**Product brief: hand-cranked salad spinner**

**Who and why**
- Home cooks who wash and dry leaves for a family meal. They want to rinse, drain and spin in one vessel.
- We plan for 200,000 a year.

**Use**
- Rinse under a tap and pour the water off with the lid closed. Small leaves must stay in.
- Leaves and water can be seen from the side.
- Cranks equally well in both directions, for left- and right-handed users. One hand turns while the other steadies the spinner.
- The lid comes off in one lift, and the basket then lifts out. No tools for daily use.
- Stays put on a wet worktop.

**Targets**
- Bowl: at least 4 litres to the brim.
- Load: 0.5 kg of wet leaves.
- Basket speed: at least 650 rpm at three turns of the crank a second.
- Spin-up of a full load in 3 s with no more than 20 N at the hand.
- Size with the lid closed: no more than 280 mm across and 235 mm high, to fit a kitchen shelf.
- Mass empty: no more than 750 g.

**Loads**
- A user leans on the crank's handle with 100 N straight down, or pushes it sideways with 50 N.
- The closed spinner, full of water, is picked up by the edge of its lid.
- The lid is released by thumb, with no more than 25 N at any one point.

**Environment**
- Always wet. Washed by hand at up to 55 °C.
- All materials meet the food-contact rules of the markets we sell in.

## Design

**Speed, and where the hand goes**

Three turns a second is 180 rpm, so 650 rpm needs a step-up of at least 3.6. I aim a little above 4. Half a kilo of leaves thrown out to about 90 mm, plus the basket, has an inertia of about 0.005 kg m². Reaching 68 rad/s in 3 s takes 0.005 × 68 / 3 = 0.11 N m at the basket. Through a ratio of 4.05 and a crank radius of 52 mm, that is about 9 N at the hand, which leaves 11 N for friction.

A pair of ordinary spur gears would give the ratio. With 77 and 19 teeth of module 1.25, however, their centres lie 60 mm apart, and the knob swings out to 112 mm from the bowl's axis. The foot bears out to about 84.5 mm, so 100 N on the knob acts some 27 mm outside it. The resulting 2,750 N mm tips an empty spinner, whose own 6.5 N gives at most 550 N mm.

A planetary gear keeps the crank central but needs planets and their pins. Its crank disc and the collar round it also take a round of about 66 mm radius from the middle of the lid. That leaves 46 mm all round, which a useful water inlet fills, with no room behind it for drains.

I choose an internal gear of 77 teeth inside the crank disc, around a pinion of 19 on the bowl's axis. The ratio is 77 / 19 = 4.05 and the centres are only 36.25 mm apart. The knob reaches 88.25 mm from the axis, so 100 N at the front gives about 375 N mm of tipping, which the spinner's weight just holds. The offset also frees the back of the lid for a 46 mm inlet with a grille and for 15 drain slots 1.8 mm wide.

**Keeping the disc level**

The knob is tall and stands at the disc's edge. If the spindle alone carried it, 100 N at 52 mm would put 5.2 N m into a bearing 17.5 mm long. Instead a smooth ring under the disc, at about 51 mm radius, runs on a polished track in the lid, almost straight below the knob. It hangs 0.3 mm above the track. The spindle's play of 0.1 mm a side lets the rim dip about 0.6 mm, so the ring lands before the spindle is forced. A washer under the spindle stops the disc from lifting off.

The disc is ABS, for stiffness, and runs in a polypropylene lid. The knob turns on a post 9.7 mm thick. A push of 50 N at the knob's widest line acts 26 mm above the ribs that brace the post. That is 1,300 N mm, or about 15 MPa in the cored section. ABS yields at about 40 MPa, so it stands this even if the notch at the ribs' ends doubles it.

**Finding the basket**

A shaft down to the basket's floor would take up leaf room and have to be threaded through the salad. I drive the basket at its top instead. A plate under the lid carries eight tabs that drop between 24 ribs inside the basket's rim. It pushes either way and leaves with the lid.

The basket rides on a single rounded pivot, 25 mm above the table, so it leans when the lid is off. The mouth of its socket limits the lean, and its foot, 3.3 mm above the bowl's floor at 72.5 mm radius, stops it at 2.6° at the latest, or 5 mm at the rim. Fins behind the tabs, with keels at 45°, therefore enter first and draw the basket upright.

The pinion's bearing is only 8.5 mm long. With 0.15 mm of play a side it can rock 2°, which lifts the plate's rim by 3.5 mm. I dish the plate by 3 mm, so that its rim lies in the basket's mouth with 5.5 mm free below the clip pockets.

**A lid that must not unscrew**

A bayonet lid would be simple, but cranking one way would undo it. I use two opposed clips. Each hook reaches 2.6 mm under the bowl's flange, with a face sloped so that a lift draws it shut. Ten ribs under the flange meet notches in the hooks, or the hooks' ends, and so take the crank's torque both ways. The lid may turn by up to 18° before it finds them. Pressing a clip's pad swings its hook clear.

**Materials and moulds**

At 200,000 a year every plastic piece is injection moulded, and that shapes them all: walls near 2 mm, draft, and as few slides as possible.

- The bowl is SAN, for clarity, with a 2.2 mm wall. Two slides form the barb that holds its foot.
- The base ring is TPE, for grip, and strips off its core.
- The basket is polypropylene. Each band stands outside the bars below it, so 192 wall slots come from a straight pull.
- The lid is polypropylene, with both bearings formed in one half of the tool so that their centres stay true.
- The clips and pinion are acetal, for spring and low friction.
- The drive plate, knob and knob cap are polypropylene.

I buy two ST4.2 × 13 tapping screws and two large M4 washers, all stainless.

**Assembly**

The knob goes on its post, then its washer and screw, and the cap snaps over them. The pinion drops into the lid, and the plate snaps on to its shaft from below while the pinion is held down. The crank disc is lowered into mesh. Its washer and screw go in from below, through a window of the plate. The bowl is pressed on to the base ring, and the basket is set on the pivot. The lid goes on, and the clips, tilted open, snap on to its axles last.

**Verdicts**

The bowl holds 4.8 litres to the brim: met. Across the clips it measures 246 mm, and it stands 211.5 mm high, or about 1 mm more with the end floats taken up: both met. It weighs 665 g: met. At three turns a second the basket runs at 730 rpm, either way: met.

The 20 N spin-up is to be tested. My 9 N is before friction, and each 10 N that leans on the knob adds about 3 N of drag at the track. Half a kilo of leaves should sink the basket by under 2 mm of its 3.3 mm; this is also to be tested. With a full kilo the foot may brush the bowl.

Leaning with 100 N puts about 1 MPa on the knob's thrust ring, which is safe for polypropylene that yields near 30 MPa, and the track carries the load into the lid. How far the disc and the lid flex under it is to be tested. A sideways push, or one off the knob's centre, can still tip the spinner, so the steadying hand is needed. Under 50 N sideways the post is sound, but the far side of the disc lifts. I estimate that half the tooth width stays in mesh, to be tested.

Lifting it full puts about 55 N on the lid, or 28 N a hook if it is lifted evenly. The hooks' hold and the lid's flexing are to be tested. I expect 4 to 18 N on a pad to release it, also to be tested.

Retention of small leaves is to be tested, with wall slots of 2.5 to 3.5 mm. So are grip on a wet worktop, washing at 55 °C and food contact, for which I have named only the families of plastic; the grades must be chosen before release. The clear bowl shows the water, but the leaves show only through the basket's slots. The tool-free lid and lift-out basket are met by the layout. So is rinsing and pouring with the lid closed.

Some weak spots stay open. There is no gasket, so the skirt only checks splashes, and some water may leave round the rim when pouring. The buyer must say whether that will do, or the lid needs a seal. The glide ring runs dry and its wear is unknown, so it needs an endurance run. The gear well opens only with a screwdriver. Rinsing through its four drains must prove to clean it, or the spindle's screw must give way to a catch worked by hand. Draft on the ring's teeth makes the backlash vary from about 0.28 mm down to 0.13 mm, and the bearings' play keeps the mesh from binding.

design.py (build123d, millimetres) builds the pieces and their assembly, and ends with product, the parts list, where each made piece names the folder of its shop programs. Its other words: bodies: what moves as one, the first standing still; joins: how the copies of a body hold; joints: a tree, each at 0 in the pose drawn; after: joints that move first; holds_by: the pair that keeps a setting, or hand, or load; stops: copies that meet at the end of a range; couples: gears, screws, belts and cables; followers: pushed along until they touch; order: each copy with the way it comes from, and how far; show: about six seconds of the product at work; comes_out: pulls right out; limbs: a latch, tab or flap that bends as part of its piece; carries: the load of its use; yearly: how many are made in a year; spec: the ratings, loads, sizes and flows of such a product; turn: leaves its place by turning.

FILE: design.py
"""Hand-cranked salad spinner: an internal gear in the crank disc turns a pinion, the drive plate and the basket."""
from math import acos, cos, hypot, pi, radians, sin, tan

from build123d import *


WALL = 2
PLAY, SPINDLE_PLAY = 0.15, 0.1  # a side, in each bearing and in the crank's
FLOAT = 0.5  # end float of the crank, knob and pinion
DRAFT = 0.6
CORNER = 0.6  # radius in inside corners

# Profiles are (radius, height). Four numbers are an arc through the first pair to the second; DOME marks a spherical crown on the axis.
DOME = "dome"

# Bowl and base ring: heights above the table
RIM_R, RIM_Z, FLANGE_R, FLANGE = 120.5, 142.5, 120.1, 2.2
BOWL_OUTSIDE = [(76, 2), (78, 5), (85.5, 5), (94.2, 11.4, 99, 21), (108.5, 70, 115, RIM_Z - FLANGE)]
BOWL_INSIDE = [(112.9, RIM_Z), (106.3, 70.3, 96.8, 21.5), (92.5, 12.8, 85, 7.2), (76.8, 7.2), (74.8, 4.2)]
PIVOT_Z = 25
PIVOT_OUTSIDE = [(13, 4.2), (10.1, 5.2, 8.4, 7.7), (4.1, PIVOT_Z - 3), (DOME, 0, PIVOT_Z)]
PIVOT_INSIDE = [(0, PIVOT_Z - 2.4), (1.7, PIVOT_Z - 2.4), (6.3, 7), (8.8, 3.4, 13, 2)]
RIM_RIBS, RIM_RIB_ANGLE, RIM_RIB_R, RIM_RIB_DEPTH, RIM_RIB_W, RIM_RIB_Z = 10, -83.5, 119.4, 6, 2.4, 132  # the clips' hooks key on these
FOOT_RIBS, FOOT_RIB_ANGLE, FOOT_RIB_W = 8, -65, 1.4
RING_IN, RING_OUT, RING_H = 78.5, 85.5, 5
FOOT_R, FOOT_W, FOOT_H, FOOT_GRIP = 82, 1.8, 3, 0.2  # tongue in the base ring's groove
FOOT_BARB, FOOT_BARB_Z = 0.4, 3.4  # round the tongue's outside

# Basket: heights above the table. Each band stands outside the bars below it, so the slots need no slides.
BASKET_Z, BASKET_FLOOR, BASKET_WALL = 7.5, 12.5, 1.8
BASKET_TOP = 135  # behind the lid's skirt
LOWER_TIER, UPPER_TIER = (16, 58), (70, 116)
LOWER_BARS = [(78, LOWER_TIER[0]), (83, 21.5, 85.5, 28), (91.5, LOWER_TIER[1])]
UPPER_BARS = [(94, UPPER_TIER[0]), (99.2, UPPER_TIER[1])]
LOWER_LAP, UPPER_LAP = (91.7, 62), (99.4, 120)  # where the bars end inside the bands
BASKET_OUTSIDE = [(71.5, BASKET_FLOOR), (71.8, BASKET_Z), (73.2, BASKET_Z), (73.6, BASKET_FLOOR), (76, 14.2, *LOWER_BARS[0]),
                  *LOWER_BARS[1:], (93.3, LOWER_TIER[1]), *UPPER_BARS, (101, UPPER_TIER[1]), (102, BASKET_TOP)]
BASKET_INSIDE = [(100.2, BASKET_TOP), UPPER_LAP, (97.2, 118), (92, UPPER_TIER[0] - 1), LOWER_LAP, (89.8, 60),
                 (83.5, 28.4), (79.7, 20.4, 72.5, BASKET_FLOOR + BASKET_WALL)]
SOCKET_INSIDE = [(0, PIVOT_Z), (DOME, 4.4, PIVOT_Z - 2.7), (8.7, 13.5), (8.9, BASKET_Z), (11, BASKET_Z), (11.2, BASKET_FLOOR)]  # its mouth limits the lean
SOCKET_OUTSIDE = [(13, BASKET_FLOOR + BASKET_WALL), (11.1, 14.7, 9.8, 16), (6.1, PIVOT_Z - 1.9), (DOME, 0, PIVOT_Z + BASKET_WALL)]
SLOTS, SLOT_W, SLOT_CORNER = 96, 2.5, 0.8
GRID_R, GRID_RINGS, GRID_PITCH, GRID_SLOT, GRID_SPOKES, GRID_SPOKE_W = 38, 7, 5, 2.4, 12, 3  # numbers of rings and spokes
DRIVE_RIBS, DRIVE_RIB_W, DRIVE_RIB_DEPTH, DRIVE_RIB_R = 24, 1.6, 3.5, 97.3
DRIVE_RIB_Z = (117.5, BASKET_TOP - 3)  # they end below the rim, so the basket is centred before the tabs reach them

# Involute gears: the ring in the crank disc, and the pinion on the bowl's axis
MODULE, PRESSURE_ANGLE, RING_TEETH, PINION_TEETH, BACKLASH, FACE = 1.25, 20, 77, 19, 0.2, 8
OFFSET, RATIO = MODULE * (RING_TEETH - PINION_TEETH) / 2, RING_TEETH / PINION_TEETH

# Lid: heights above the bowl's rim
LID_H, LID_FLAT, CROWN, LID_EDGE, BLEND = 15, 12, (98, 13), 1.5, 1.5
SKIRT_R, SKIRT_H, SKIRT_LEAD = 112.4, 8.5, 1.5
COLLAR_R, COLLAR_Z, COLLAR_EDGE, WELL_R = 66, 17.5, 3, 53.4
WELL_Z = 5  # floor of the well
TRACK_R, TRACK_Z, TRACK_RAMP = 49.5, 6, 2  # polished step round the floor, which carries the disc's rim
WELL_RIBS, WELL_RIB_W, WELL_RIB_Z, GUSSET_R, GUSSET_Z = 12, 1.5, -2, 22, 10  # brace the crank's bearing, below and above the floor
WELL_DRAINS, WELL_DRAIN_D, WELL_DRAIN_R = 4, 4, 42
SHAFT_D, BEARING_BOTTOM, PINION_Z = 14, -2, 6.5  # pinion's bearing
POST_D, BEARING_TOP = 10, 20.5  # bearings of the crank and knob
INLET_Y, INLET_R = 69, 23
INLET_Z, INLET_FLOOR_R, INLET_SLOTS, INLET_PITCH, INLET_SLOT_W = 4, 20, 7, 5, 3
DRAINS, DRAIN_PITCH, DRAIN_W = 15, 4, 1.8
DRAIN_Y, DRAIN_FROM, DRAIN_TO = 62, 35, 109.5  # the slots run from an arc about DRAIN_Y to one about the lid's axis
POCKET_X, POCKET_L, POCKET_W = 84, 60, 35
POCKET_Z, SILL_R = 0, 110.2  # the pocket's floor, which steps up over the bowl's rim
CHEEK_Z, CHEEK_EDGE, CHEEK_ARCH, CHEEK_END, CHEEK_BLEND = 12, 6, 15.5, 44, 10
AXLE_X, AXLE_Z, AXLE_D = 116, 7, 3.6
STOP_X, STOP_W = 120.6, 24  # square edge of the pocket's floor, which the closed clip's leg bears on
DETENT_X, DETENT_GAP, DETENT_EDGE = 103, 6.2, 0.3  # window whose edge the clip's detent clicks over
LEDGE_T, LEDGE_L = 0.9, 4.5  # the floor slopes down to that edge, which makes room for a long leaf

# Clip: (outward, up) from its axle
CLIP_W, PAD_TIP, CLIP_EDGE = 34, -39.5, 0.4
CLIP_OPEN = 19  # pressing the pad rocks the hook clear of the flange
CLIP_OUTSIDE = [(PAD_TIP - 1, 9.2), (-20, 6.7, -0.3, 5.4), (4.8, 3, 6.8, -2), (6.9, -6), (6.6, -10, 5.7, -13.5)]
LEG_X = STOP_X - AXLE_X
HOOK_FACE = [(LEG_X, -9.1), (2.8, -9.6), (1.5, -10.3), (0, -10.5)]  # so slight a slope that the load draws the clip shut, then a ramp that leads it under the flange
HOOK_R, NOTCH_R, NOTCHES, NOTCH_ANGLE = 117.5, 120.4, 4, 4  # about the bowl's axis; a rib of the bowl finds a notch or meets the hook's end
HOOK_LEAD = [(HOOK_R - 0.5, -10.7), (121.2, -14.5)]  # lead-in, as (radius, up)
CLIP_INSIDE = [(PAD_TIP - 2, 7.3), (-20, 4.4, 0.6, 2.2), (3, 1.4, LEG_X, -2.3), *HOOK_FACE, (0, -14.5)]  # the pad thickens toward the axle
DIMPLE_X, DIMPLE_Z, DIMPLE_R = -29, 7.1, 40
LIP_INSET, LIP_W, LIP_END = 0.8, 1.4, -22
KNUCKLE_W, KNUCKLE_BLEND, SADDLE_R, JAW_T, JAW_BARB = 14, 1.5, AXLE_D / 2 + PLAY, 1, 0.7
SADDLE = [(-4.3, 4), (-3.6, -2.6), (-2.3, -2.6), (-SADDLE_R, -1.9), (-SADDLE_R, 0), (-0.707 * SADDLE_R, 0.707 * SADDLE_R, 0, SADDLE_R)]  # takes the hook's load
JAW = [(SADDLE_R, SADDLE_R), (SADDLE_R, -0.7), (SADDLE_R - JAW_BARB, -1.5), (SADDLE_R - JAW_BARB, -1.8), (2.1, -3.6),
       (SADDLE_R + JAW_T, -3.6), (SADDLE_R + JAW_T, 3)]  # snaps close under the axle, so the clip can't ride up
LEAF_X, LEAF_ROOT, LEAF_TILT, LEAF_T, LEAF_W = -18.2, 4.2, 25, 1.1, 24  # detent leaf, slanted along its nose's path
NOSE = [(0, -8), (-1.9, -12), (0.2, -13.8), (LEAF_T, -13.8)]  # from the leaf's root: its lower slope holds the clip shut, its upper one open

# Crank disc: heights above the foot of its skirt
CRANK_Z, CRANK_ANGLE, CRANK_R = 7, 208, 52
DISC_R, DISC_EDGE, DISC_H = 52, 9.5, 16.5
DISC_OUTSIDE = [(DISC_R - 0.2, 0), (DISC_R, DISC_EDGE), (51.6, 10.6, 50.6, 11.2), (DOME, 0, DISC_H)]
DISC_INSIDE = [(0, DISC_H - WALL), (DOME, 46.3, 10), (46.5, 0)]
GLIDE_R, GLIDE_EDGE, GLIDE_GAP = 49.9, 0.4, 0.3  # smooth ring under the skirt, outside the teeth, and its gap above the lid's track
HEADROOM = 2  # from the pinion up to the ribs and the roof of the tooth gaps: more than the disc's dip and the pinion's float
DISC_RIBS, DISC_RIB_W, DISC_RIB_Z, DISC_HUB_R = 12, 1.1, 4, 8  # ribs under the dome, from a hub that stands round the lid's bearing
ARM_START, ARM_END, ARM_TOP_W, ARM_BASE_W, ARM_BLEND = 2, 49, 11, 26, 2
ARM_HOLLOW = 14  # where the arm's coring begins
BOSS_R, BOSS_Z, BOSS_TOP = 13.2, 13.5, 25.5
BOSS_RIBS, BOSS_RIB_W, BOSS_DRAIN_D = 3, 1.6, 3
PILOT_D = 3.4  # for an ISO 7049 ST4.2 tapping screw

# Knob: heights above the crank's boss, the cap's above the seam
KNOB_R, SEAM_Z, CAP_H, KNOB_GAP = 24.6, 25, 11.5, 0.6
CAP_OUTSIDE = [(KNOB_R, 0), (24.2, 1.6, 23.1, 3), (DOME, 0, CAP_H)]
KNOB_OUTSIDE = [(12.4, KNOB_GAP), (13.2, 1.4), (13.8, 6.5, 15, 11.5), (17.9, 17.3, 22.8, 21.6), (24, 23.1, KNOB_R, SEAM_Z)]
KNOB_INSIDE = [(19.4, SEAM_Z - 3), (15.8, 17.8, 13.1, 12), (12, 7.3, 11.3, KNOB_GAP + WALL)]
THRUST_IN, THRUST_OUT = 10.8, 12.3  # ring that runs on the boss's rim
KNOB_DRAINS, KNOB_DRAIN_R, KNOB_DRAIN_W, KNOB_DRAIN_L = 4, 9.2, 2.4, 5  # into the boss, which drains in turn
SLEEVE_H, MOUTH_R, SPIGOT_H, SPIGOT_W = 14, 21, 2.8, 1.4
BEAD, BEAD_Z = 0.4, 0.9  # the cap's bead and its groove, below the seam

# Pinion and drive plate
SHAFT_L, KEY_L, KEY_FLATS, PINION_POCKET = 14.5, 6, 11, 14
CORE_X, CORE_Y = 8.4, 6.6  # opening for the plate's prongs
PLATE_Z, PLATE_R, PLATE_T = 136.2, 99.2, 1.8
DISH, DISH_IN, DISH_OUT = 3, 24, 86  # sinks the rim into the basket's mouth, so it clears the lid as the pinion rocks in its play
PLATE_TOP = [(0, PLATE_T), (DISH_IN, PLATE_T), (DISH_OUT, PLATE_T - DISH), (PLATE_R, PLATE_T - DISH)]
PLATE_LEAD = 0.6  # taper that leads the rim in above the basket's ribs, which steady it
HUB_R, KEY_PLAY = 9, 0.1
PRONG_X, PRONG_W, PRONG_T, BARB, BARB_H, BARB_GAP = 4, 4.6, 1.6, 0.8, 3, 0.25
SPOKES, SPOKE_W, SPOKE_RIB_W, SPOKE_RIB_H = 8, 14, 1.2, 3.5
WINDOW_IN, WINDOW_OUT, WINDOW_CORNER = 26, 89, 3
TAB_W, TAB_STRAIGHT, TAB_H = 22, 7, 15  # 0.85 or more clear of the basket's wall and ribs
TAB_SECTION = [(PLATE_R - 2.2, PLATE_T - DISH), (PLATE_R - 2, -TAB_H - 2), (PLATE_R - 0.9, -TAB_H - 2), PLATE_TOP[-1]]
FIN_R, FIN_W, FIN_H = 88, 1.7, 24  # behind each tab; its sloping keel draws a leaning basket upright

# Stainless fasteners: ISO 7049 ST4.2 x 13 tapping screw, and ISO 7093 washer 4
SCREW_D, SCREW_L, HEAD_D, HEAD_H, WASHER_D, WASHER_BORE, WASHER_T = 4.2, 13, 8, 3.5, 12, 4.3, 1

SPINDLE_END = WELL_Z - WALL - FLOAT - CRANK_Z
POST_TOP = BOSS_TOP + SLEEVE_H + FLOAT
SHAFT_END = RIM_Z + PINION_Z - SHAFT_L - PLATE_Z  # above the plate's underside
BARB_Z = SHAFT_END + SHAFT_L + WALL + BARB_GAP
ROTOR_ANGLE = 180 / SPOKES  # a window of the plate lies under the spindle's screw


def lean(height, angle=DRAFT):
    return height * tan(radians(angle))


def side(start, step):
    """One line or arc of an outline."""
    if step[0] == DOME:
        top, edge = sorted((start, step[1:]))
        return Edge.make_tangent_arc(top, (1, 0), edge)
    return Edge.make_three_point_arc(start, step[:2], step[2:]) if len(step) == 4 else Edge.make_line(start, step)


def outline(*points, plane=Plane.XZ):
    """A closed outline of lines and arcs."""
    sides = [side(a[-2:], b) for a, b in zip(points, (*points[1:], points[0]))]
    with BuildSketch(plane) as sketch:
        add(Face(Wire(sides)))
    return sketch.sketch


def teeth(count, inner, outer, thickness, root, tip, plane):
    """Involute flanks from inner to outer radius, closed by arcs through root and tip; one tooth lies on the plane's x axis."""
    pitch_r = MODULE * count / 2
    base_r = pitch_r * cos(radians(PRESSURE_ANGLE))
    involute = lambda r: tan(acos(min(base_r / r, 1))) - acos(min(base_r / r, 1))
    half = lambda r: thickness / 2 / pitch_r + involute(pitch_r) - involute(r)
    points = []
    for a in (2 * pi * k / count for k in range(count)):
        at = lambda r, turn: (r * cos(a + turn), r * sin(a + turn))
        flank = lambda r, way: at(r, way * half(r))
        points += [at(root, -pi / count) + flank(inner, -1), flank(pitch_r, -1) + flank(outer, -1),
                   at(tip, 0) + flank(outer, 1), flank(pitch_r, 1) + flank(inner, 1)]
    return outline(*points, plane=plane)


def about_foot(*points):
    """A section given as (outward from the foot's radius, height)."""
    return outline(*[(FOOT_R + x, z) for x, z in points])


def make_bowl():
    under = RIM_Z - FLANGE
    with BuildPart() as bowl:
        revolve(outline(*PIVOT_INSIDE, *BOWL_OUTSIDE, (FLANGE_R, under), (FLANGE_R, RIM_Z), *BOWL_INSIDE, *PIVOT_OUTSIDE), Axis.Z)
        root, edge = edges().filter_by_position(Axis.Z, under - 0.1, under + 0.1).filter_by(GeomType.CIRCLE).sort_by(SortBy.RADIUS)
        fillet(root, 2 * CORNER)
        fillet([edge, *edges().group_by(Axis.Z)[-1]], CORNER)
        half, tip = FOOT_W / 2, RING_H - FOOT_H  # barbed tongue
        revolve(about_foot((-half, RING_H + 0.5), (half, RING_H + 0.5), (half, FOOT_BARB_Z), (half + FOOT_BARB, FOOT_BARB_Z - 0.2),
                           (half - 0.3, tip), (0.1 - half, tip)), Axis.Z)
        with BuildSketch(Plane.XY.offset(under)):  # ribs under the flange
            with PolarLocations(RIM_RIB_R - RIM_RIB_DEPTH / 2, RIM_RIBS, RIM_RIB_ANGLE):
                RectangleRounded(RIM_RIB_DEPTH, RIM_RIB_W, RIM_RIB_W / 2 - 0.05)
        extrude(amount=RIM_RIB_Z - under, taper=1)
        with BuildSketch(Plane.XY.offset(BOWL_OUTSIDE[0][1] + 0.3)):  # gussets round the sunken floor
            with PolarLocations(RING_IN - 1.5, FOOT_RIBS, FOOT_RIB_ANGLE):
                Rectangle(2.4, FOOT_RIB_W)
        extrude(amount=FOOT_H)
    return bowl.part


def make_base_ring():
    neck, room, half, floor = FOOT_W / 2 - FOOT_GRIP, FOOT_W / 2 + FOOT_BARB, (RING_OUT - RING_IN) / 2, RING_H - FOOT_H - 0.2
    with BuildPart() as ring:
        revolve(about_foot((-half, RING_H), (half, RING_H), (half - 0.2, 0), (0.2 - half, 0)), Axis.Z)
        fillet(edges().group_by(Axis.Z)[0], 0.8)
        groove = about_foot((-neck, RING_H), (neck, RING_H), (neck, FOOT_BARB_Z + 0.4), (room, FOOT_BARB_Z), (room, floor), (0.1 - neck, floor))
        revolve(groove, Axis.Z, mode=Mode.SUBTRACT)
    return ring.part


def basket_slot(bars, lap):
    """One slot, and its groove up the inside of the band above."""
    (foot_r, foot), (top_r, top) = bars[0], bars[-1][-2:]
    wide = SLOT_W / 2 + lean(lap[1] - foot)
    with BuildPart() as slot:
        with BuildSketch(Plane.YZ):
            Polygon((-SLOT_W / 2, foot), (SLOT_W / 2, foot), (wide, lap[1]), (-wide, lap[1]), align=None)
            fillet(vertices().group_by(Axis.Y)[0], SLOT_CORNER)
        extrude(amount=top_r + 3)
        reach = outline((foot_r - 8, foot - 1), (top_r + 1, foot - 1), (top_r + 1, top), (top_r, top), lap, (foot_r - 8, lap[1]))
        revolve(reach.rotate(Axis.Z, -5), Axis.Z, 10, mode=Mode.INTERSECT)
    return slot.part


def make_basket():
    slots = [basket_slot(LOWER_BARS, LOWER_LAP), basket_slot(UPPER_BARS, UPPER_LAP)]
    with BuildPart() as rib:  # ridged on top, so that a tab slides off it
        with BuildSketch(Plane((DRIVE_RIB_R + DRIVE_RIB_DEPTH / 2, 0, DRIVE_RIB_Z[0]))):
            Rectangle(DRIVE_RIB_DEPTH, DRIVE_RIB_W)
        extrude(amount=DRIVE_RIB_Z[1] - DRIVE_RIB_Z[0], taper=DRAFT)
        chamfer(edges().group_by(Axis.Z)[-1].filter_by(Axis.X), CORNER)
    with BuildPart() as basket:
        revolve(outline(*SOCKET_INSIDE, *BASKET_OUTSIDE, *BASKET_INSIDE, *SOCKET_OUTSIDE), Axis.Z)
        with PolarLocations(0, SLOTS):
            add(slots, mode=Mode.SUBTRACT)
        with BuildSketch(Plane.XY.offset(BASKET_FLOOR)):  # grid floor
            for ring in reversed(range(GRID_RINGS)):
                Circle(GRID_R + ring * GRID_PITCH + GRID_SLOT / 2)
                Circle(GRID_R + ring * GRID_PITCH - GRID_SLOT / 2, mode=Mode.SUBTRACT)
            with PolarLocations(0, GRID_SPOKES // 2, angular_range=180):
                Rectangle(2 * RIM_R, GRID_SPOKE_W, mode=Mode.SUBTRACT)
        extrude(amount=BASKET_WALL, mode=Mode.SUBTRACT)
        with PolarLocations(0, DRIVE_RIBS, 180 / SLOTS):  # drive ribs, on every fourth bar
            add(rib.part)
    return basket.part


def lid_form(t):
    """The lid as a solid, with its skin moved in by t."""
    with BuildPart() as form:
        with BuildSketch(Plane.XZ):
            with BuildLine():
                crown = TangentArc((LID_FLAT, LID_H - t), (CROWN[0], CROWN[1] - t), tangent=(1, 0))
                shoulder = TangentArc(crown @ 1, (RIM_R - t, LID_EDGE - 0.4 * t), tangent=crown % 1)
                Polyline(shoulder @ 1, (RIM_R - t, -10 * t), (0, -10 * t), (0, LID_H - t), crown @ 0)
            make_face()
            Rectangle(SKIRT_R - 0.9, 2 * WALL, align=(Align.MIN, Align.MAX))  # room for the pockets' floors
        revolve(axis=Axis.Z)
        with BuildPart():  # collar round the gear well
            with Locations((0, -OFFSET, WELL_Z)):
                Cone(COLLAR_R + 0.7 - t, COLLAR_R - t, COLLAR_Z - WELL_Z - t, align=(Align.CENTER, Align.CENTER, Align.MIN))
            fillet(edges().sort_by(Axis.Z)[-1], COLLAR_EDGE - t)
        with BuildPart():  # cheeks beside the clips
            with BuildSketch(Plane.XZ):
                Polygon((CROWN[0], 0.3), (RIM_R - 0.2 - t, 0.3), (RIM_R - 0.5 - t, CHEEK_Z - t), (CROWN[0], CHEEK_Z - t), align=None)
                fillet(vertices().sort_by(Axis.X)[-2], CHEEK_EDGE - t)
            revolve(axis=Axis.Z)
            foot = CHEEK_END - 1.4 * t
            extrude(outline((foot, 0), (0, CHEEK_ARCH - t, -foot, 0), plane=Plane.YZ), RIM_R + 5, both=True, mode=Mode.INTERSECT)
        with BuildPart(mode=Mode.SUBTRACT):  # gear well, its floor sunk inside the track
            with Locations((0, -OFFSET, TRACK_Z - t)):
                Cone(WELL_R - 0.4 + t, WELL_R + 0.1 + t, LID_H, align=(Align.CENTER, Align.CENTER, Align.MIN))
            fillet(edges().sort_by(Axis.Z)[0], CORNER + t)
            with Locations((0, -OFFSET, WELL_Z - t)):
                Cone(TRACK_R - TRACK_RAMP + t / 4, TRACK_R + t / 4, TRACK_Z - WELL_Z, align=(Align.CENTER, Align.CENTER, Align.MIN))
        with BuildPart(mode=Mode.SUBTRACT):  # inlet
            with Locations((0, INLET_Y, INLET_Z - t)):
                Cone(INLET_FLOOR_R + 0.8 * t, INLET_R + 0.5 + t, LID_H - INLET_Z + 1 + t, align=(Align.CENTER, Align.CENTER, Align.MIN))
            fillet(edges().sort_by(Axis.Z)[0], 1.5 + t)
        with BuildPart(mode=Mode.SUBTRACT):  # clip pockets
            with BuildSketch(Plane.XY.offset(POCKET_Z - t)), PolarLocations(POCKET_X + POCKET_L / 2, 2):
                SlotCenterToCenter(POCKET_L, POCKET_W + 2 * t)
            extrude(amount=LID_H + 2 * WALL, taper=-2)
            sill = SILL_R + t / 2
            revolve(outline((sill, -LID_H), (2 * RIM_R, -LID_H), (2 * RIM_R, WALL - t), (sill, WALL - t)), Axis.Z, mode=Mode.SUBTRACT)
    return form.part


def axle_windows():
    """Openings under the clips' axles."""
    with BuildPart() as windows:
        with BuildSketch(Plane.XY.offset(AXLE_Z)), PolarLocations(AXLE_X, 2):
            Rectangle(AXLE_D + 0.2, KNUCKLE_W + 2 * PLAY)
        extrude(amount=-AXLE_Z - 1, taper=-3)
    return windows.part

def make_lid():
    outside, middle, inside = lid_form(0), lid_form(WALL / 2), lid_form(WALL)
    floor, shaft, post = WELL_Z - WALL, SHAFT_D / 2, POST_D / 2
    with BuildPart() as lid:
        add(outside)
        for y, r in ((INLET_Y, INLET_R), (-OFFSET, COLLAR_R)):  # blends round the inlet and the collar
            fillet([e for e in edges().filter_by(GeomType.BSPLINE) if abs(hypot((e @ 0.5).X, (e @ 0.5).Y - y) - r) < 2], BLEND)
        fillet([e for e in edges().filter_by(GeomType.BSPLINE) if CROWN[0] < abs((e @ 0.5).X) < SKIRT_R and e.length > POCKET_W / 2], CHEEK_BLEND)  # cheeks
        add(inside, mode=Mode.SUBTRACT)
        with BuildPart():  # skirt that locates the lid in the bowl
            lead_in = [(SKIRT_R - 1.8, -SKIRT_H), (SKIRT_R - 1.2, -SKIRT_H), (SKIRT_R - 0.5, SKIRT_LEAD - SKIRT_H)]
            revolve(outline(*lead_in, (SKIRT_R, 0), (SKIRT_R + 0.2, LID_H), (SKIRT_R - 2.1, LID_H)), Axis.Z)
            add(middle, mode=Mode.INTERSECT)
        fillet(edges().filter_by(GeomType.CIRCLE).filter_by(lambda e: SKIRT_R + 0.05 < e.radius < SKIRT_R + 0.2 and e.length > RIM_R), CORNER)  # root of the skirt
        well = Plane.XZ.offset(OFFSET)
        axis = Axis(well.origin, (0, 0, 1))
        with BuildPart():  # ribs and gussets of the well's floor
            with BuildSketch(Plane((0, -OFFSET, WELL_Z - WALL / 2))), PolarLocations(0, WELL_RIBS // 2, angular_range=180):
                Rectangle(2 * COLLAR_R, WELL_RIB_W)
            extrude(amount=LID_H, both=True, taper=DRAFT)
            revolve(outline((post + 2, WELL_RIB_Z), (WELL_R - 8, WELL_RIB_Z), (WELL_R, WELL_Z - 0.5), (GUSSET_R, WELL_Z - 0.5),
                            (post + 2, GUSSET_Z), plane=well), axis, mode=Mode.INTERSECT)
        recess = WASHER_D / 2 + 0.6  # the ribs' hub, which locates the spindle's washer
        revolve(outline((recess + 0.1, WELL_RIB_Z), (recess + 1.6, WELL_RIB_Z), (recess + 1.7, floor), (recess, floor), plane=well), axis)
        # bearing of the pinion
        revolve(outline((0, BEARING_BOTTOM), (shaft + 1.7, BEARING_BOTTOM), (shaft + WALL, floor + 1), (shaft + WALL, PINION_Z), (0, PINION_Z)), Axis.Z)
        revolve(outline((0, BEARING_BOTTOM), (shaft - lean(PINION_Z - BEARING_BOTTOM), BEARING_BOTTOM), (shaft, PINION_Z), (0, PINION_Z)), Axis.Z, mode=Mode.SUBTRACT)
        # bearing of the crank, and the well's drains
        revolve(outline((0, WELL_Z), (post + 2.2, WELL_Z), (post + WALL, BEARING_TOP), (0, BEARING_TOP), plane=well), axis)
        revolve(outline((0, floor), (post - lean(BEARING_TOP - floor), floor), (post, BEARING_TOP), (0, BEARING_TOP), plane=well), axis, mode=Mode.SUBTRACT)
        with Locations((0, -OFFSET, WELL_Z)), PolarLocations(WELL_DRAIN_R, WELL_DRAINS, 180 / WELL_RIBS):
            Hole(WELL_DRAIN_D / 2, WALL)
        with BuildSketch(Plane.XY.offset(INLET_Z)):  # grille in the inlet
            for x in (INLET_PITCH * (k - INLET_SLOTS // 2) for k in range(INLET_SLOTS)):
                with Locations((x, INLET_Y)):
                    SlotOverall(2 * ((INLET_FLOOR_R - 2.5) ** 2 - x**2) ** 0.5 - 1, INLET_SLOT_W, rotation=90)
        extrude(amount=-WALL, mode=Mode.SUBTRACT)
        with BuildSketch():  # drain slots
            for x in (DRAIN_PITCH * (k - DRAINS // 2) for k in range(DRAINS)):
                start, end = DRAIN_Y + (DRAIN_FROM**2 - x**2) ** 0.5, (DRAIN_TO**2 - x**2) ** 0.5
                with Locations((x, (start + end) / 2)):
                    Rectangle(DRAIN_W, end - start)
        extrude(amount=LID_H, mode=Mode.SUBTRACT)
        r = AXLE_D / 2
        for x in (AXLE_X, -AXLE_X):  # cross walls, whose round tops are the clips' axles
            extrude(outline((x - r - 0.1, WALL), (x + r + 0.1, WALL), (x + r, AXLE_Z), (x, AXLE_Z + r, x - r, AXLE_Z)), (POCKET_W + WALL) / 2, both=True)
        with BuildSketch(), PolarLocations(STOP_X - WALL / 2, 2):  # stops
            Rectangle(WALL, STOP_W)
        extrude(amount=WALL)
        add(axle_windows(), mode=Mode.SUBTRACT)
        with Locations((AXLE_X, 0, AXLE_Z), (-AXLE_X, 0, AXLE_Z)):
            Cylinder(r, KNUCKLE_W + WALL, rotation=(90, 0, 0))
        with BuildSketch(Plane.XZ):  # windows for the detents
            far, under = DETENT_X + DETENT_GAP, POCKET_Z - WALL
            Polygon((DETENT_X - LEDGE_L, POCKET_Z), (DETENT_X, under + LEDGE_T), (DETENT_X, under), (far, under), (far, POCKET_Z), align=None)
            mirror(about=Plane.YZ)
        extrude(amount=LEAF_W / 2 + 1, both=True, mode=Mode.SUBTRACT)
        fillet([e for e in edges().filter_by(Axis.Y) if abs(abs(e.center().X) - DETENT_X) < 0.01], DETENT_EDGE)
    return lid.part


def drafted(face, width):
    """A clip's profile drawn out to both sides, with draft from the middle."""
    end = face.outer_wire().offset_2d(-lean(width / 2), kind=Kind.INTERSECTION)
    return Solid.make_loft([Pos(0, 0, -width / 2) * end, face.outer_wire(), Pos(0, 0, width / 2) * end], ruled=True).rotate(Axis.X, 90)


def make_clip():
    lip_z = (POCKET_Z - AXLE_Z - (PAD_TIP + LIP_INSET) * sin(radians(CLIP_OPEN))) / cos(radians(CLIP_OPEN))  # meets the pocket's floor when open
    with BuildSketch() as leaf:
        Polygon((0, 1), *NOSE, (LEAF_T, 1), align=None)
        fillet(vertices().sort_by(Axis.X)[0], DETENT_EDGE)
    bowl = Plane.XZ.shift_origin((-AXLE_X, 0, 0))
    zigzag = [Vector(NOTCH_R if k % 2 else HOOK_R, 0).rotate(Axis.Z, k * NOTCH_ANGLE / 2) for k in range(-NOTCHES, NOTCHES + 1)]
    with BuildPart() as clip:
        extrude(outline(*CLIP_OUTSIDE, (PAD_TIP - 1, CLIP_OUTSIDE[-1][-1])), CLIP_W, both=True)
        with BuildSketch():
            SlotOverall(-2 * PAD_TIP, CLIP_W)
        extrude(amount=20, both=True, mode=Mode.INTERSECT)
        chamfer([e for e in edges(Select.LAST) if e.geom_type != GeomType.LINE and e.center().Z > 0], CLIP_EDGE)
        add(drafted(outline((10, CLIP_INSIDE[-1][1]), (10, 12), (PAD_TIP - 2, 12), *CLIP_INSIDE, plane=Plane.XY).face(), CLIP_W + 1), mode=Mode.INTERSECT)
        with BuildSketch(Plane((-AXLE_X, 0, HOOK_FACE[0][1]))):  # teeth of the hook, and the lead-in below them
            Polygon((zigzag[0].X - 4, -CLIP_W), *zigzag, (zigzag[0].X - 4, CLIP_W), align=None)
        extrude(amount=-5, taper=-DRAFT, mode=Mode.SUBTRACT)
        revolve(outline((0, HOOK_LEAD[0][1]), *HOOK_LEAD, (0, HOOK_LEAD[1][1]), plane=bowl), Axis(bowl.origin, (0, 0, 1)), mode=Mode.SUBTRACT)
        with BuildPart():  # lip under the thumb pad
            with BuildSketch(Plane.XY.offset(lip_z)):
                SlotOverall(-2 * (PAD_TIP + LIP_INSET), CLIP_W - 2 * LIP_INSET)
                SlotOverall(-2 * (PAD_TIP + LIP_INSET + LIP_W), CLIP_W - 2 * (LIP_INSET + LIP_W), mode=Mode.SUBTRACT)
            extrude(amount=5)
            extrude(outline((PAD_TIP, 0), (LIP_END, 0), (LIP_END, 5.5), (PAD_TIP, 8)), CLIP_W, both=True, mode=Mode.INTERSECT)
        with Locations((DIMPLE_X, 0, DIMPLE_Z + DIMPLE_R)):
            Sphere(DIMPLE_R, rotation=(90, 0, 0), mode=Mode.SUBTRACT)
        add(drafted(outline(*SADDLE, *JAW, plane=Plane.XY).face(), KNUCKLE_W))
        fillet(clip.new_edges.sort_by(Axis.X)[:2], KNUCKLE_BLEND)  # where the pad's load enters the knuckle
        add(drafted(Pos(LEAF_X, LEAF_ROOT) * Rot(0, 0, LEAF_TILT) * leaf.face(), LEAF_W))
        fillet([e for e in clip.new_edges if e.length > 2 * LEAF_T], CORNER)  # root of the leaf
    return clip.part


def crank_arm(t, start, end):
    """The wedge from the middle of the disc to the boss, with its skin moved in by t."""
    top, base = DISC_H - 0.1 - t, DISC_EDGE
    with BuildPart() as arm:
        for x in (start, end):
            half = ARM_TOP_W / 2 * x / ARM_END - 0.4 * t
            flare = (ARM_BASE_W - ARM_TOP_W) / 2 * (top - base) / (DISC_H - base)
            with BuildSketch(Plane.YZ.offset(x)):
                Polygon((-half - flare, base), (half + flare, base), (half, top), (-half, top), align=None)
        loft()
    return arm.part


def crank_boss(radius, foot, top):
    """A drafted round on the knob's axis."""
    return Solid.make_cone(radius, radius - lean(top - foot, 1), top - foot, Plane((CRANK_R, 0, foot), x_dir=(-1, 0, 0)))


def make_crank():
    post, spindle, pitch_r, seat = POST_D / 2 - PLAY, POST_D / 2 - SPINDLE_PLAY, MODULE * RING_TEETH / 2, BEARING_TOP - CRANK_Z
    tip, root, floor = pitch_r - 0.9 * MODULE, pitch_r + 1.33 * MODULE, BOSS_Z + WALL
    roof = PINION_Z + FACE + HEADROOM - CRANK_Z
    gaps = [teeth(RING_TEETH, tip - lean(z), root - 0.3 - lean(z), (pi * MODULE + BACKLASH) / 2 + 2 * lean(FACE / 2 - z), tip - lean(z), root - lean(z),
                  Plane.XY.offset(z).rotated((0, 0, 90 - CRANK_ANGLE))) for z in (0, BOSS_Z + 1)]
    with BuildPart() as gear:  # room inside the teeth, which also cores the boss from below
        Cylinder(DISC_R, 2 * roof)
        add(crank_boss(BOSS_R - WALL, FACE, BOSS_Z))
        loft(gaps, ruled=True, mode=Mode.INTERSECT)
    with BuildPart() as crank:
        add(crank_boss(BOSS_R, DISC_EDGE, BOSS_TOP))
        fillet(edges().sort_by(Axis.Z)[-1], CORNER)
        revolve(outline((DISC_R, DISC_EDGE), (2 * DISC_R, DISC_EDGE), (2 * DISC_R, BOSS_Z), (DISC_R + 0.1, BOSS_Z)), Axis.Z, mode=Mode.SUBTRACT)
        revolve(outline((0, 0), *DISC_OUTSIDE), Axis.Z)
        add(crank_arm(0, ARM_START, ARM_END))
        seam = edges(Select.LAST).filter_by(lambda e: abs(hypot((e @ 0.5).X - CRANK_R, (e @ 0.5).Y) - BOSS_R) < 0.4)
        fillet(seam.filter_by_position(Axis.Z, BOSS_Z, DISC_H), ARM_BLEND)
        revolve(outline((0, 0), *DISC_INSIDE), Axis.Z, mode=Mode.SUBTRACT)
        add(crank_arm(WALL, ARM_HOLLOW, CRANK_R - BOSS_R - 0.5), mode=Mode.SUBTRACT)
        add(gear.part, mode=Mode.SUBTRACT)
        with BuildSketch():  # glide ring
            Circle(DISC_OUTSIDE[0][0])
            Circle(GLIDE_R, mode=Mode.SUBTRACT)
        extrude(amount=TRACK_Z + GLIDE_GAP - CRANK_Z)
        fillet(edges().group_by(Axis.Z)[0], GLIDE_EDGE)
        with BuildSketch(Plane((CRANK_R, 0, BOSS_TOP))):  # the boss is cored from above
            Circle(BOSS_R - WALL - 0.2)
        extrude(amount=floor - BOSS_TOP, taper=DRAFT, mode=Mode.SUBTRACT)
        with BuildSketch(Plane((CRANK_R, 0, floor))):  # knob post
            Circle(post + lean(BOSS_TOP - floor))
        extrude(amount=POST_TOP - floor, taper=DRAFT)
        with BuildSketch(Plane((CRANK_R, 0, floor))), PolarLocations(BOSS_R - post, BOSS_RIBS):  # ribs that brace the post
            Rectangle(BOSS_R - post - 0.5, BOSS_RIB_W)
        extrude(amount=BOSS_TOP - floor - 1, taper=DRAFT)
        with Locations((CRANK_R, 0, floor)), PolarLocations((BOSS_R - WALL + post) / 2, BOSS_RIBS, 180 / BOSS_RIBS):  # drains between the ribs
            Hole(BOSS_DRAIN_D / 2, WALL + 0.5)
        # spindle, thrust shoulder and hub
        hub = [(DISC_HUB_R, seat), (DISC_HUB_R + 0.1, DISC_RIB_Z), (DISC_HUB_R + 1.3, DISC_RIB_Z), (DISC_HUB_R + 1.4, DISC_H - 1)]
        revolve(outline((0, SPINDLE_END), (spindle - lean(seat - SPINDLE_END), SPINDLE_END), (spindle, seat), *hub, (0, DISC_H - 1), plane=Plane.YZ), Axis.Z)
        with BuildPart():  # ribs, which rise outward to clear the pinion
            with BuildSketch(Plane.XY.offset(DISC_RIB_Z)), PolarLocations(DISC_R / 2, DISC_RIBS, 180 / DISC_RIBS):
                Rectangle(DISC_R - DISC_HUB_R, DISC_RIB_W)
            extrude(amount=DISC_H - DISC_RIB_Z, taper=-DRAFT)
            revolve(outline((DISC_HUB_R + 0.7, DISC_RIB_Z + 0.1), (GUSSET_R - 1, DISC_RIB_Z + 2), (GUSSET_R + 1, roof), (tip - 1, DISC_EDGE + 0.8),
                            (DISC_R / 2, DISC_H - 2.5), (DISC_HUB_R + 0.7, DISC_H - 1.3)), Axis.Z, mode=Mode.INTERSECT)
        for mouth, depth in (((CRANK_R, 0, POST_TOP), floor - POST_TOP), ((0, 0, SPINDLE_END), DISC_H - WALL - SPINDLE_END)):
            with BuildSketch(Plane(mouth)):
                Circle(PILOT_D / 2)
            extrude(amount=depth, taper=DRAFT, mode=Mode.SUBTRACT)
    return crank.part


def make_knob():
    bore = POST_D / 2
    mouth = [(MOUTH_R, SEAM_Z), (MOUTH_R, SEAM_Z - BEAD_Z), (MOUTH_R + BEAD, SEAM_Z - BEAD_Z - BEAD), (MOUTH_R + BEAD, SEAM_Z - 2.3), (MOUTH_R, SEAM_Z - 3)]
    sleeve = [(bore + 2.1, KNOB_GAP + WALL), (bore + 1.8, SLEEVE_H), (bore - lean(SLEEVE_H), SLEEVE_H)]
    with BuildPart() as knob:
        revolve(outline((bore, KNOB_GAP), (THRUST_IN - 0.1, KNOB_GAP), (THRUST_IN, 0), (THRUST_OUT, 0), *KNOB_OUTSIDE, *mouth, *KNOB_INSIDE, *sleeve), Axis.Z)
        fillet(edges().filter_by_position(Axis.Z, KNOB_GAP + WALL - 0.1, KNOB_GAP + WALL + 0.1), CORNER)
        with BuildSketch(), PolarLocations(KNOB_DRAIN_R, KNOB_DRAINS):
            SlotOverall(KNOB_DRAIN_L, KNOB_DRAIN_W, rotation=90)
        extrude(amount=KNOB_GAP + 2 * WALL, mode=Mode.SUBTRACT)
    return knob.part


def make_cap():
    r, inner, crest = MOUTH_R - PLAY, MOUTH_R - SPIGOT_W, MOUTH_R + BEAD - 0.05
    bead = [(r, -SPIGOT_H), (crest, -0.2 - BEAD_Z - BEAD), (crest, 0.05 - BEAD_Z - BEAD), (r, PLAY - BEAD_Z)]  # closes the seam all round
    with BuildPart() as cap:
        revolve(outline((inner, -SPIGOT_H), *bead, (r, 0), *CAP_OUTSIDE, (0, CAP_H - WALL), (DOME, inner - 0.1, 3)), Axis.Z)
    return cap.part


def make_pinion():
    pitch_r = MODULE * PINION_TEETH / 2
    tip = pitch_r + MODULE
    gear = teeth(PINION_TEETH, pitch_r * cos(radians(PRESSURE_ANGLE)), tip, (pi * MODULE - BACKLASH) / 2, pitch_r - 1.25 * MODULE, tip, Plane.XY.rotated((0, 0, 90 - ROTOR_ANGLE)))
    with BuildPart() as pinion:
        extrude(gear, FACE, dir=(0, 0, 1))
        with BuildSketch():
            Circle(SHAFT_D / 2 - PLAY)
        extrude(amount=-SHAFT_L, taper=DRAFT)
        with BuildSketch(Plane.XY.offset(KEY_L - SHAFT_L)), GridLocations(1, KEY_FLATS + 4, 1, 2):  # driving flats
            Rectangle(SHAFT_D, 4)
        extrude(amount=-KEY_L, taper=-DRAFT, mode=Mode.SUBTRACT)
        with BuildSketch(Plane.XY.offset(FACE)):  # pocket, whose floor the plate's barbs catch on
            Circle(PINION_POCKET / 2)
        extrude(amount=WALL - FACE, taper=1, mode=Mode.SUBTRACT)
        fillet(edges(Select.LAST).group_by(Axis.Z)[0], CORNER)
        with BuildSketch(Plane.XY.offset(WALL)):
            RectangleRounded(CORE_X, CORE_Y, 1)
        extrude(amount=-SHAFT_L - WALL, taper=-DRAFT, mode=Mode.SUBTRACT)
    return pinion.part


def barb_windows():
    """Openings under the drive plate's barbs."""
    with BuildPart() as windows:
        with BuildSketch(Plane.XY.offset(BARB_Z)), PolarLocations(PRONG_X + BARB, 2):
            Rectangle(2 * BARB, PRONG_W + 0.4)
        extrude(amount=SHAFT_END - WALL - BARB_Z - 1, taper=-DRAFT)
    return windows.part


def plate_dish(depth):
    """The drive plate's dished top, thickened downward."""
    under = [(r, z - depth) for r, z in reversed(PLATE_TOP[:-1])]
    return outline(*PLATE_TOP, (PLATE_R - PLATE_LEAD, under[0][1]), *under)

def make_plate():
    hub_top = RIM_Z + BEARING_BOTTOM - FLOAT - PLATE_Z
    flank = [(TAB_W / 2 + lean(FIN_H), FIN_H - TAB_STRAIGHT), (TAB_W / 2, -TAB_STRAIGHT)]
    with BuildPart() as tab:
        revolve(outline(*TAB_SECTION).rotate(Axis.Z, -10), Axis.Z, 20)
        with BuildSketch(Plane((FIN_R, 0, -DISH))):
            Rectangle(PLATE_R - 1.5 - FIN_R, FIN_W, align=(Align.MIN, Align.CENTER))
        extrude(amount=DISH - FIN_H, taper=DRAFT)
        # one ridge runs up the fin at 45 degrees into the tab's point, and parts the basket's ribs
        keel = outline(*flank, (0, -TAB_H), *[(-y, z) for y, z in reversed(flank)], plane=Plane.YZ.offset(PLATE_R))
        extrude(keel, FIN_H - WALL, dir=(-1, 0, -1), mode=Mode.INTERSECT)
    with BuildPart() as plate:
        revolve(plate_dish(PLATE_T), Axis.Z)
        with BuildSketch():  # windows between the spokes
            Circle(WINDOW_OUT)
            Circle(WINDOW_IN, mode=Mode.SUBTRACT)
            with PolarLocations(0, SPOKES // 2, angular_range=180):
                Rectangle(2 * PLATE_R, SPOKE_W, mode=Mode.SUBTRACT)
            fillet(vertices(), WINDOW_CORNER)
        extrude(amount=DISH + PLATE_T, both=True, mode=Mode.SUBTRACT)
        with PolarLocations(0, SPOKES):
            add(tab.part)
        with BuildPart():  # ribs under the spokes
            with BuildSketch(), PolarLocations((HUB_R + FIN_R) / 2, SPOKES):
                Rectangle(FIN_R - HUB_R + 3, SPOKE_RIB_W)
            extrude(amount=-DISH - SPOKE_RIB_H, taper=DRAFT)
            revolve(plate_dish(PLATE_T + SPOKE_RIB_H), Axis.Z, mode=Mode.INTERSECT)
        revolve(outline((0, SHAFT_END - WALL), (HUB_R - 0.2, SHAFT_END - WALL), (HUB_R, 0), (HUB_R, hub_top), (0, hub_top)), Axis.Z)
        with BuildSketch(Plane.XY.offset(SHAFT_END)):  # socket for the pinion's flats
            Circle(SHAFT_D / 2 - PLAY - lean(SHAFT_L) + KEY_PLAY)
            Rectangle(SHAFT_D, KEY_FLATS - 2 * lean(KEY_L) + 2 * KEY_PLAY, mode=Mode.INTERSECT)
        extrude(amount=KEY_L, taper=-DRAFT, mode=Mode.SUBTRACT)
        with BuildSketch(Plane.XY.offset(SHAFT_END)), PolarLocations(PRONG_X + (BARB - PRONG_T) / 2, 2):  # barbed prongs
            Rectangle(PRONG_T + BARB + 0.4, PRONG_W)
        extrude(amount=BARB_Z + BARB_H - SHAFT_END, taper=DRAFT)
        with BuildSketch(Plane.XZ):
            Polygon((PRONG_X + BARB + 0.5, BARB_Z - 0.4), (PRONG_X + 3, BARB_Z + BARB_H + 1), (PRONG_X - 1, BARB_Z + BARB_H + 1), align=None)
            mirror(about=Plane.YZ)
        extrude(amount=PRONG_W, both=True, mode=Mode.SUBTRACT)
        add(barb_windows(), mode=Mode.SUBTRACT)
    return plate.part


def make_screw():
    r, head = SCREW_D / 2, HEAD_D / 2
    with BuildPart() as screw:
        revolve(outline((0, -SCREW_L), (0.4, -SCREW_L), (r, 3.4 - SCREW_L), (r, 0), (head, 0), (head, 2), (2.6, HEAD_H), (0, HEAD_H)), Axis.Z)
    return screw.part


def make_washer():
    with BuildPart() as washer:
        with BuildSketch():
            Circle(WASHER_D / 2)
            Circle(WASHER_BORE / 2, mode=Mode.SUBTRACT)
        extrude(amount=WASHER_T)
    return washer.part


LID = Pos(0, 0, RIM_Z)
CRANK = LID * Pos(0, -OFFSET, CRANK_Z) * Rot(0, 0, CRANK_ANGLE)
KNOB = CRANK * Pos(CRANK_R, 0, BOSS_TOP)
POST_END = CRANK * Pos(CRANK_R, 0, POST_TOP)
SPINDLE = CRANK * Pos(0, 0, SPINDLE_END) * Rot(180, 0, 0)
BASKET_ANGLE = ROTOR_ANGLE + 180 / DRIVE_RIBS - 180 / SLOTS  # each tab between two drive ribs

if __name__ == "__main__":
    clip, screw, washer = make_clip(), make_screw(), make_washer()
    assembly = Compound(children=[
        Location() * make_bowl(),  # Bowl-1
        Location() * make_base_ring(),  # Base ring-1
        Rot(0, 0, BASKET_ANGLE) * make_basket(),  # Basket-1
        LID * make_lid(),  # Lid-1
        *[LID * Rot(0, 0, a) * Pos(AXLE_X, 0, AXLE_Z) * clip for a in (0, 180)],  # Clip
        CRANK * make_crank(),  # Crank disc-1
        KNOB * make_knob(),  # Knob-1
        KNOB * Pos(0, 0, SEAM_Z) * make_cap(),  # Knob cap-1
        LID * Pos(0, 0, PINION_Z) * Rot(0, 0, ROTOR_ANGLE) * make_pinion(),  # Pinion-1
        Pos(0, 0, PLATE_Z) * Rot(0, 0, ROTOR_ANGLE) * make_plate(),  # Drive plate-1
        *[place * washer for place in (POST_END, SPINDLE)],  # Washer
        *[place * Pos(0, 0, WASHER_T) * screw for place in (POST_END, SPINDLE)],  # Screw
    ])

UP, DOWN, GREEN, LID_LIFT = [0, 0, 1], [0, 0, -1], "#8ccd14 plastic", 60
LEAF_BOX = [[LEAF_X - 1, -LEAF_W / 2 - 1, LEAF_ROOT + NOSE[-1][1]], [LEAF_X + 7.5, LEAF_W / 2 + 1, LEAF_ROOT - 1]]
CLIPS = [("right", "Clip-1", 1), ("left", "Clip-2", -1)]
product = {
    "name": "Salad spinner",
    "yearly": 200000,
    "pieces": {
        "Bowl": {"folder": "bowl", "material": "SAN", "finish": "clear"},
        "Base ring": {"folder": "base_ring", "material": "TPE", "finish": "#ebe7e8 plastic"},
        "Basket": {"folder": "basket", "material": "PP", "finish": GREEN},
        "Lid": {"folder": "lid", "material": "PP", "finish": "#f5f1f0 plastic"},
        "Clip": {"folder": "clip", "material": "acetal (POM)", "finish": GREEN},
        "Crank disc": {"folder": "crank", "material": "ABS", "finish": GREEN},
        "Knob": {"folder": "knob", "material": "PP", "finish": GREEN},
        "Knob cap": {"folder": "cap", "material": "PP", "finish": GREEN},
        "Pinion": {"folder": "pinion", "material": "acetal (POM)", "finish": "white plastic"},
        "Drive plate": {"folder": "plate", "material": "PP", "finish": "white plastic"},
        "Washer": {"bought": "ISO 7093 large washer 4, A2", "material": "stainless steel 304", "finish": "stainless steel"},
        "Screw": {"bought": "TAPPING 4.2x13", "material": "stainless steel 304", "finish": "stainless steel"},
    },
    "bodies": {
        "bowl": ["Bowl-1", "Base ring-1"],
        "basket": ["Basket-1"],
        "lid": ["Lid-1"],
        "crank": ["Crank disc-1", "Washer-1", "Screw-1", "Washer-2", "Screw-2"],
        "knob": ["Knob-1", "Knob cap-1"],
        "rotor": ["Pinion-1", "Drive plate-1"],
        **{f"{hand} clip": [copy] for hand, copy, _ in CLIPS},
    },
    "joins": [["Base ring-1", "Bowl-1", "press"], ["Knob cap-1", "Knob-1", "snap"], ["Drive plate-1", "Pinion-1", "snap"],
              *[[copy, "Lid-1", "snap"] for _, copy, _ in CLIPS]],
    "joints": [
        # The basket only sits on its pivot, and lifts out once the lid is off
        {"name": "basket", "type": "hinge", "on": "bowl", "moves": "basket", "at": [0, 0, PIVOT_Z], "axis": UP},
        # The round lid goes on at any angle, is keyed once the hooks meet the bowl's ribs, and comes right away
        {"name": "lid", "type": "slide", "on": "bowl", "moves": "lid", "at": [0, 0, RIM_Z], "axis": UP, "range": [0, LID_LIFT], "comes_out": True, "holds_by": "hand",
         "after": {f"{hand} clip": CLIP_OPEN for hand, _, _ in CLIPS}},
        {"name": "crank", "type": "hinge", "on": "lid", "moves": "crank", "at": list(CRANK.position), "axis": UP},
        {"name": "knob", "type": "hinge", "on": "crank", "moves": "knob", "at": list(KNOB.position), "axis": UP},
        {"name": "pinion", "type": "hinge", "on": "lid", "moves": "rotor", "at": [0, 0, RIM_Z + PINION_Z], "axis": UP},
        *[{"name": f"{hand} clip", "type": "hinge", "on": "lid", "moves": f"{hand} clip", "at": [way * AXLE_X, 0, RIM_Z + AXLE_Z], "axis": [0, -way, 0],
           "range": [0, CLIP_OPEN], "holds_by": [copy, "Lid-1"]} for hand, copy, way in CLIPS],
    ],
    "stops": [{"joint": "lid", "at": 0, "between": ["Lid-1", "Bowl-1"]},
              *[{"joint": f"{hand} clip", "at": at, "between": [copy, "Lid-1"]} for hand, copy, _ in CLIPS for at in (0, CLIP_OPEN)]],
    "limbs": [{"name": f"{hand} detent", "of": copy, "box": LEAF_BOX, "at": [way * (AXLE_X + LEAF_X + LEAF_T / 2), 0, RIM_Z + AXLE_Z + LEAF_ROOT], "axis": [0, -way, 0], "range": [0, 7]}
              for hand, copy, way in CLIPS],
    "followers": [{"joint": f"{hand} detent", "between": [f"{hand} detent", "Lid-1"], "toward": -1} for hand, _, _ in CLIPS],
    "couples": [{"follows": "pinion", "drive": "crank", "ratio": RATIO, "between": ["Pinion-1", "Crank disc-1"]},
                # Tabs between ribs, not gears; they part when the lid is lifted
                {"follows": "basket", "drive": "pinion", "ratio": 1, "between": ["Basket-1", "Drive plate-1"]}],
    "order": [
        {"group": "crank", "steps": [
            {"put": ["Crank disc-1"]},
            *[{"put": [copy], "from": UP, "travel": 45} for copy in ("Knob-1", "Washer-1", "Screw-1", "Knob cap-1")]]},
        {"group": "lid", "steps": [
            {"put": ["Lid-1"]},
            {"put": ["Pinion-1"], "from": UP, "travel": 35},
            {"put": ["Drive plate-1"], "from": DOWN, "travel": 35},  # while a thumb holds the pinion down
            {"put": ["@crank"], "from": UP, "travel": 35},
            *[{"put": [copy], "from": DOWN, "travel": 45} for copy in ("Washer-2", "Screw-2")]]},  # through a window of the plate
        {"put": ["Base ring-1"]},
        {"put": ["Bowl-1"], "from": UP, "travel": 20},
        {"put": ["Basket-1"], "from": UP, "travel": 150},
        {"put": ["@lid"], "from": UP, "travel": 40},
        *[{"put": [copy], "from": UP, "travel": 30, "turn": {"at": [way * AXLE_X, 0, RIM_Z + AXLE_Z], "axis": [0, -way, 0], "angle": CLIP_OPEN}} for _, copy, way in CLIPS],
    ],
    "show": [{"move": {"crank": 720, "knob": -720}, "seconds": 3.5, "steady": True},
             {"move": {f"{hand} clip": CLIP_OPEN for hand, _, _ in CLIPS}, "seconds": 0.8},
             {"move": {"lid": LID_LIFT}, "seconds": 1.5}],
    "carries": [{"on": ["Basket-1"], "newtons": 5}],  # half a kilo of wet leaves
    "spec": {
        "size": [246, 241, 211],
        "grams": 665,
        "work": [{"drive": "crank", "by": "hand", "out": "basket", "travel": 360 * RATIO, "newtons": 54}],
        "loads": [{"joint": "crank", "newton_metres": 2.6},  # a full basket halted by the knob in half a second
                  {"on": "Knob-1", "newtons": 100, "way": DOWN},
                  {"on": "Knob-1", "newtons": 50, "way": [1, 0, 0]},
                  {"on": "Lid-1", "newtons": 55, "way": UP},  # lifted by the lid, brim full
                  {"on": "Clip-1", "newtons": 20, "way": UP, "at": [AXLE_X + PAD_TIP + 2.5, 0, RIM_Z + AXLE_Z + 7]}],  # a fingertip prying a closed clip
        "flows": [{"of": "water", "bar": 0, "in": [0, INLET_Y, RIM_Z + INLET_Z + 1], "out": [0, (DRAIN_Y + DRAIN_FROM + DRAIN_TO) / 2, RIM_Z + CROWN[1] - 1.5], "bore": 1.5}],
    },
}
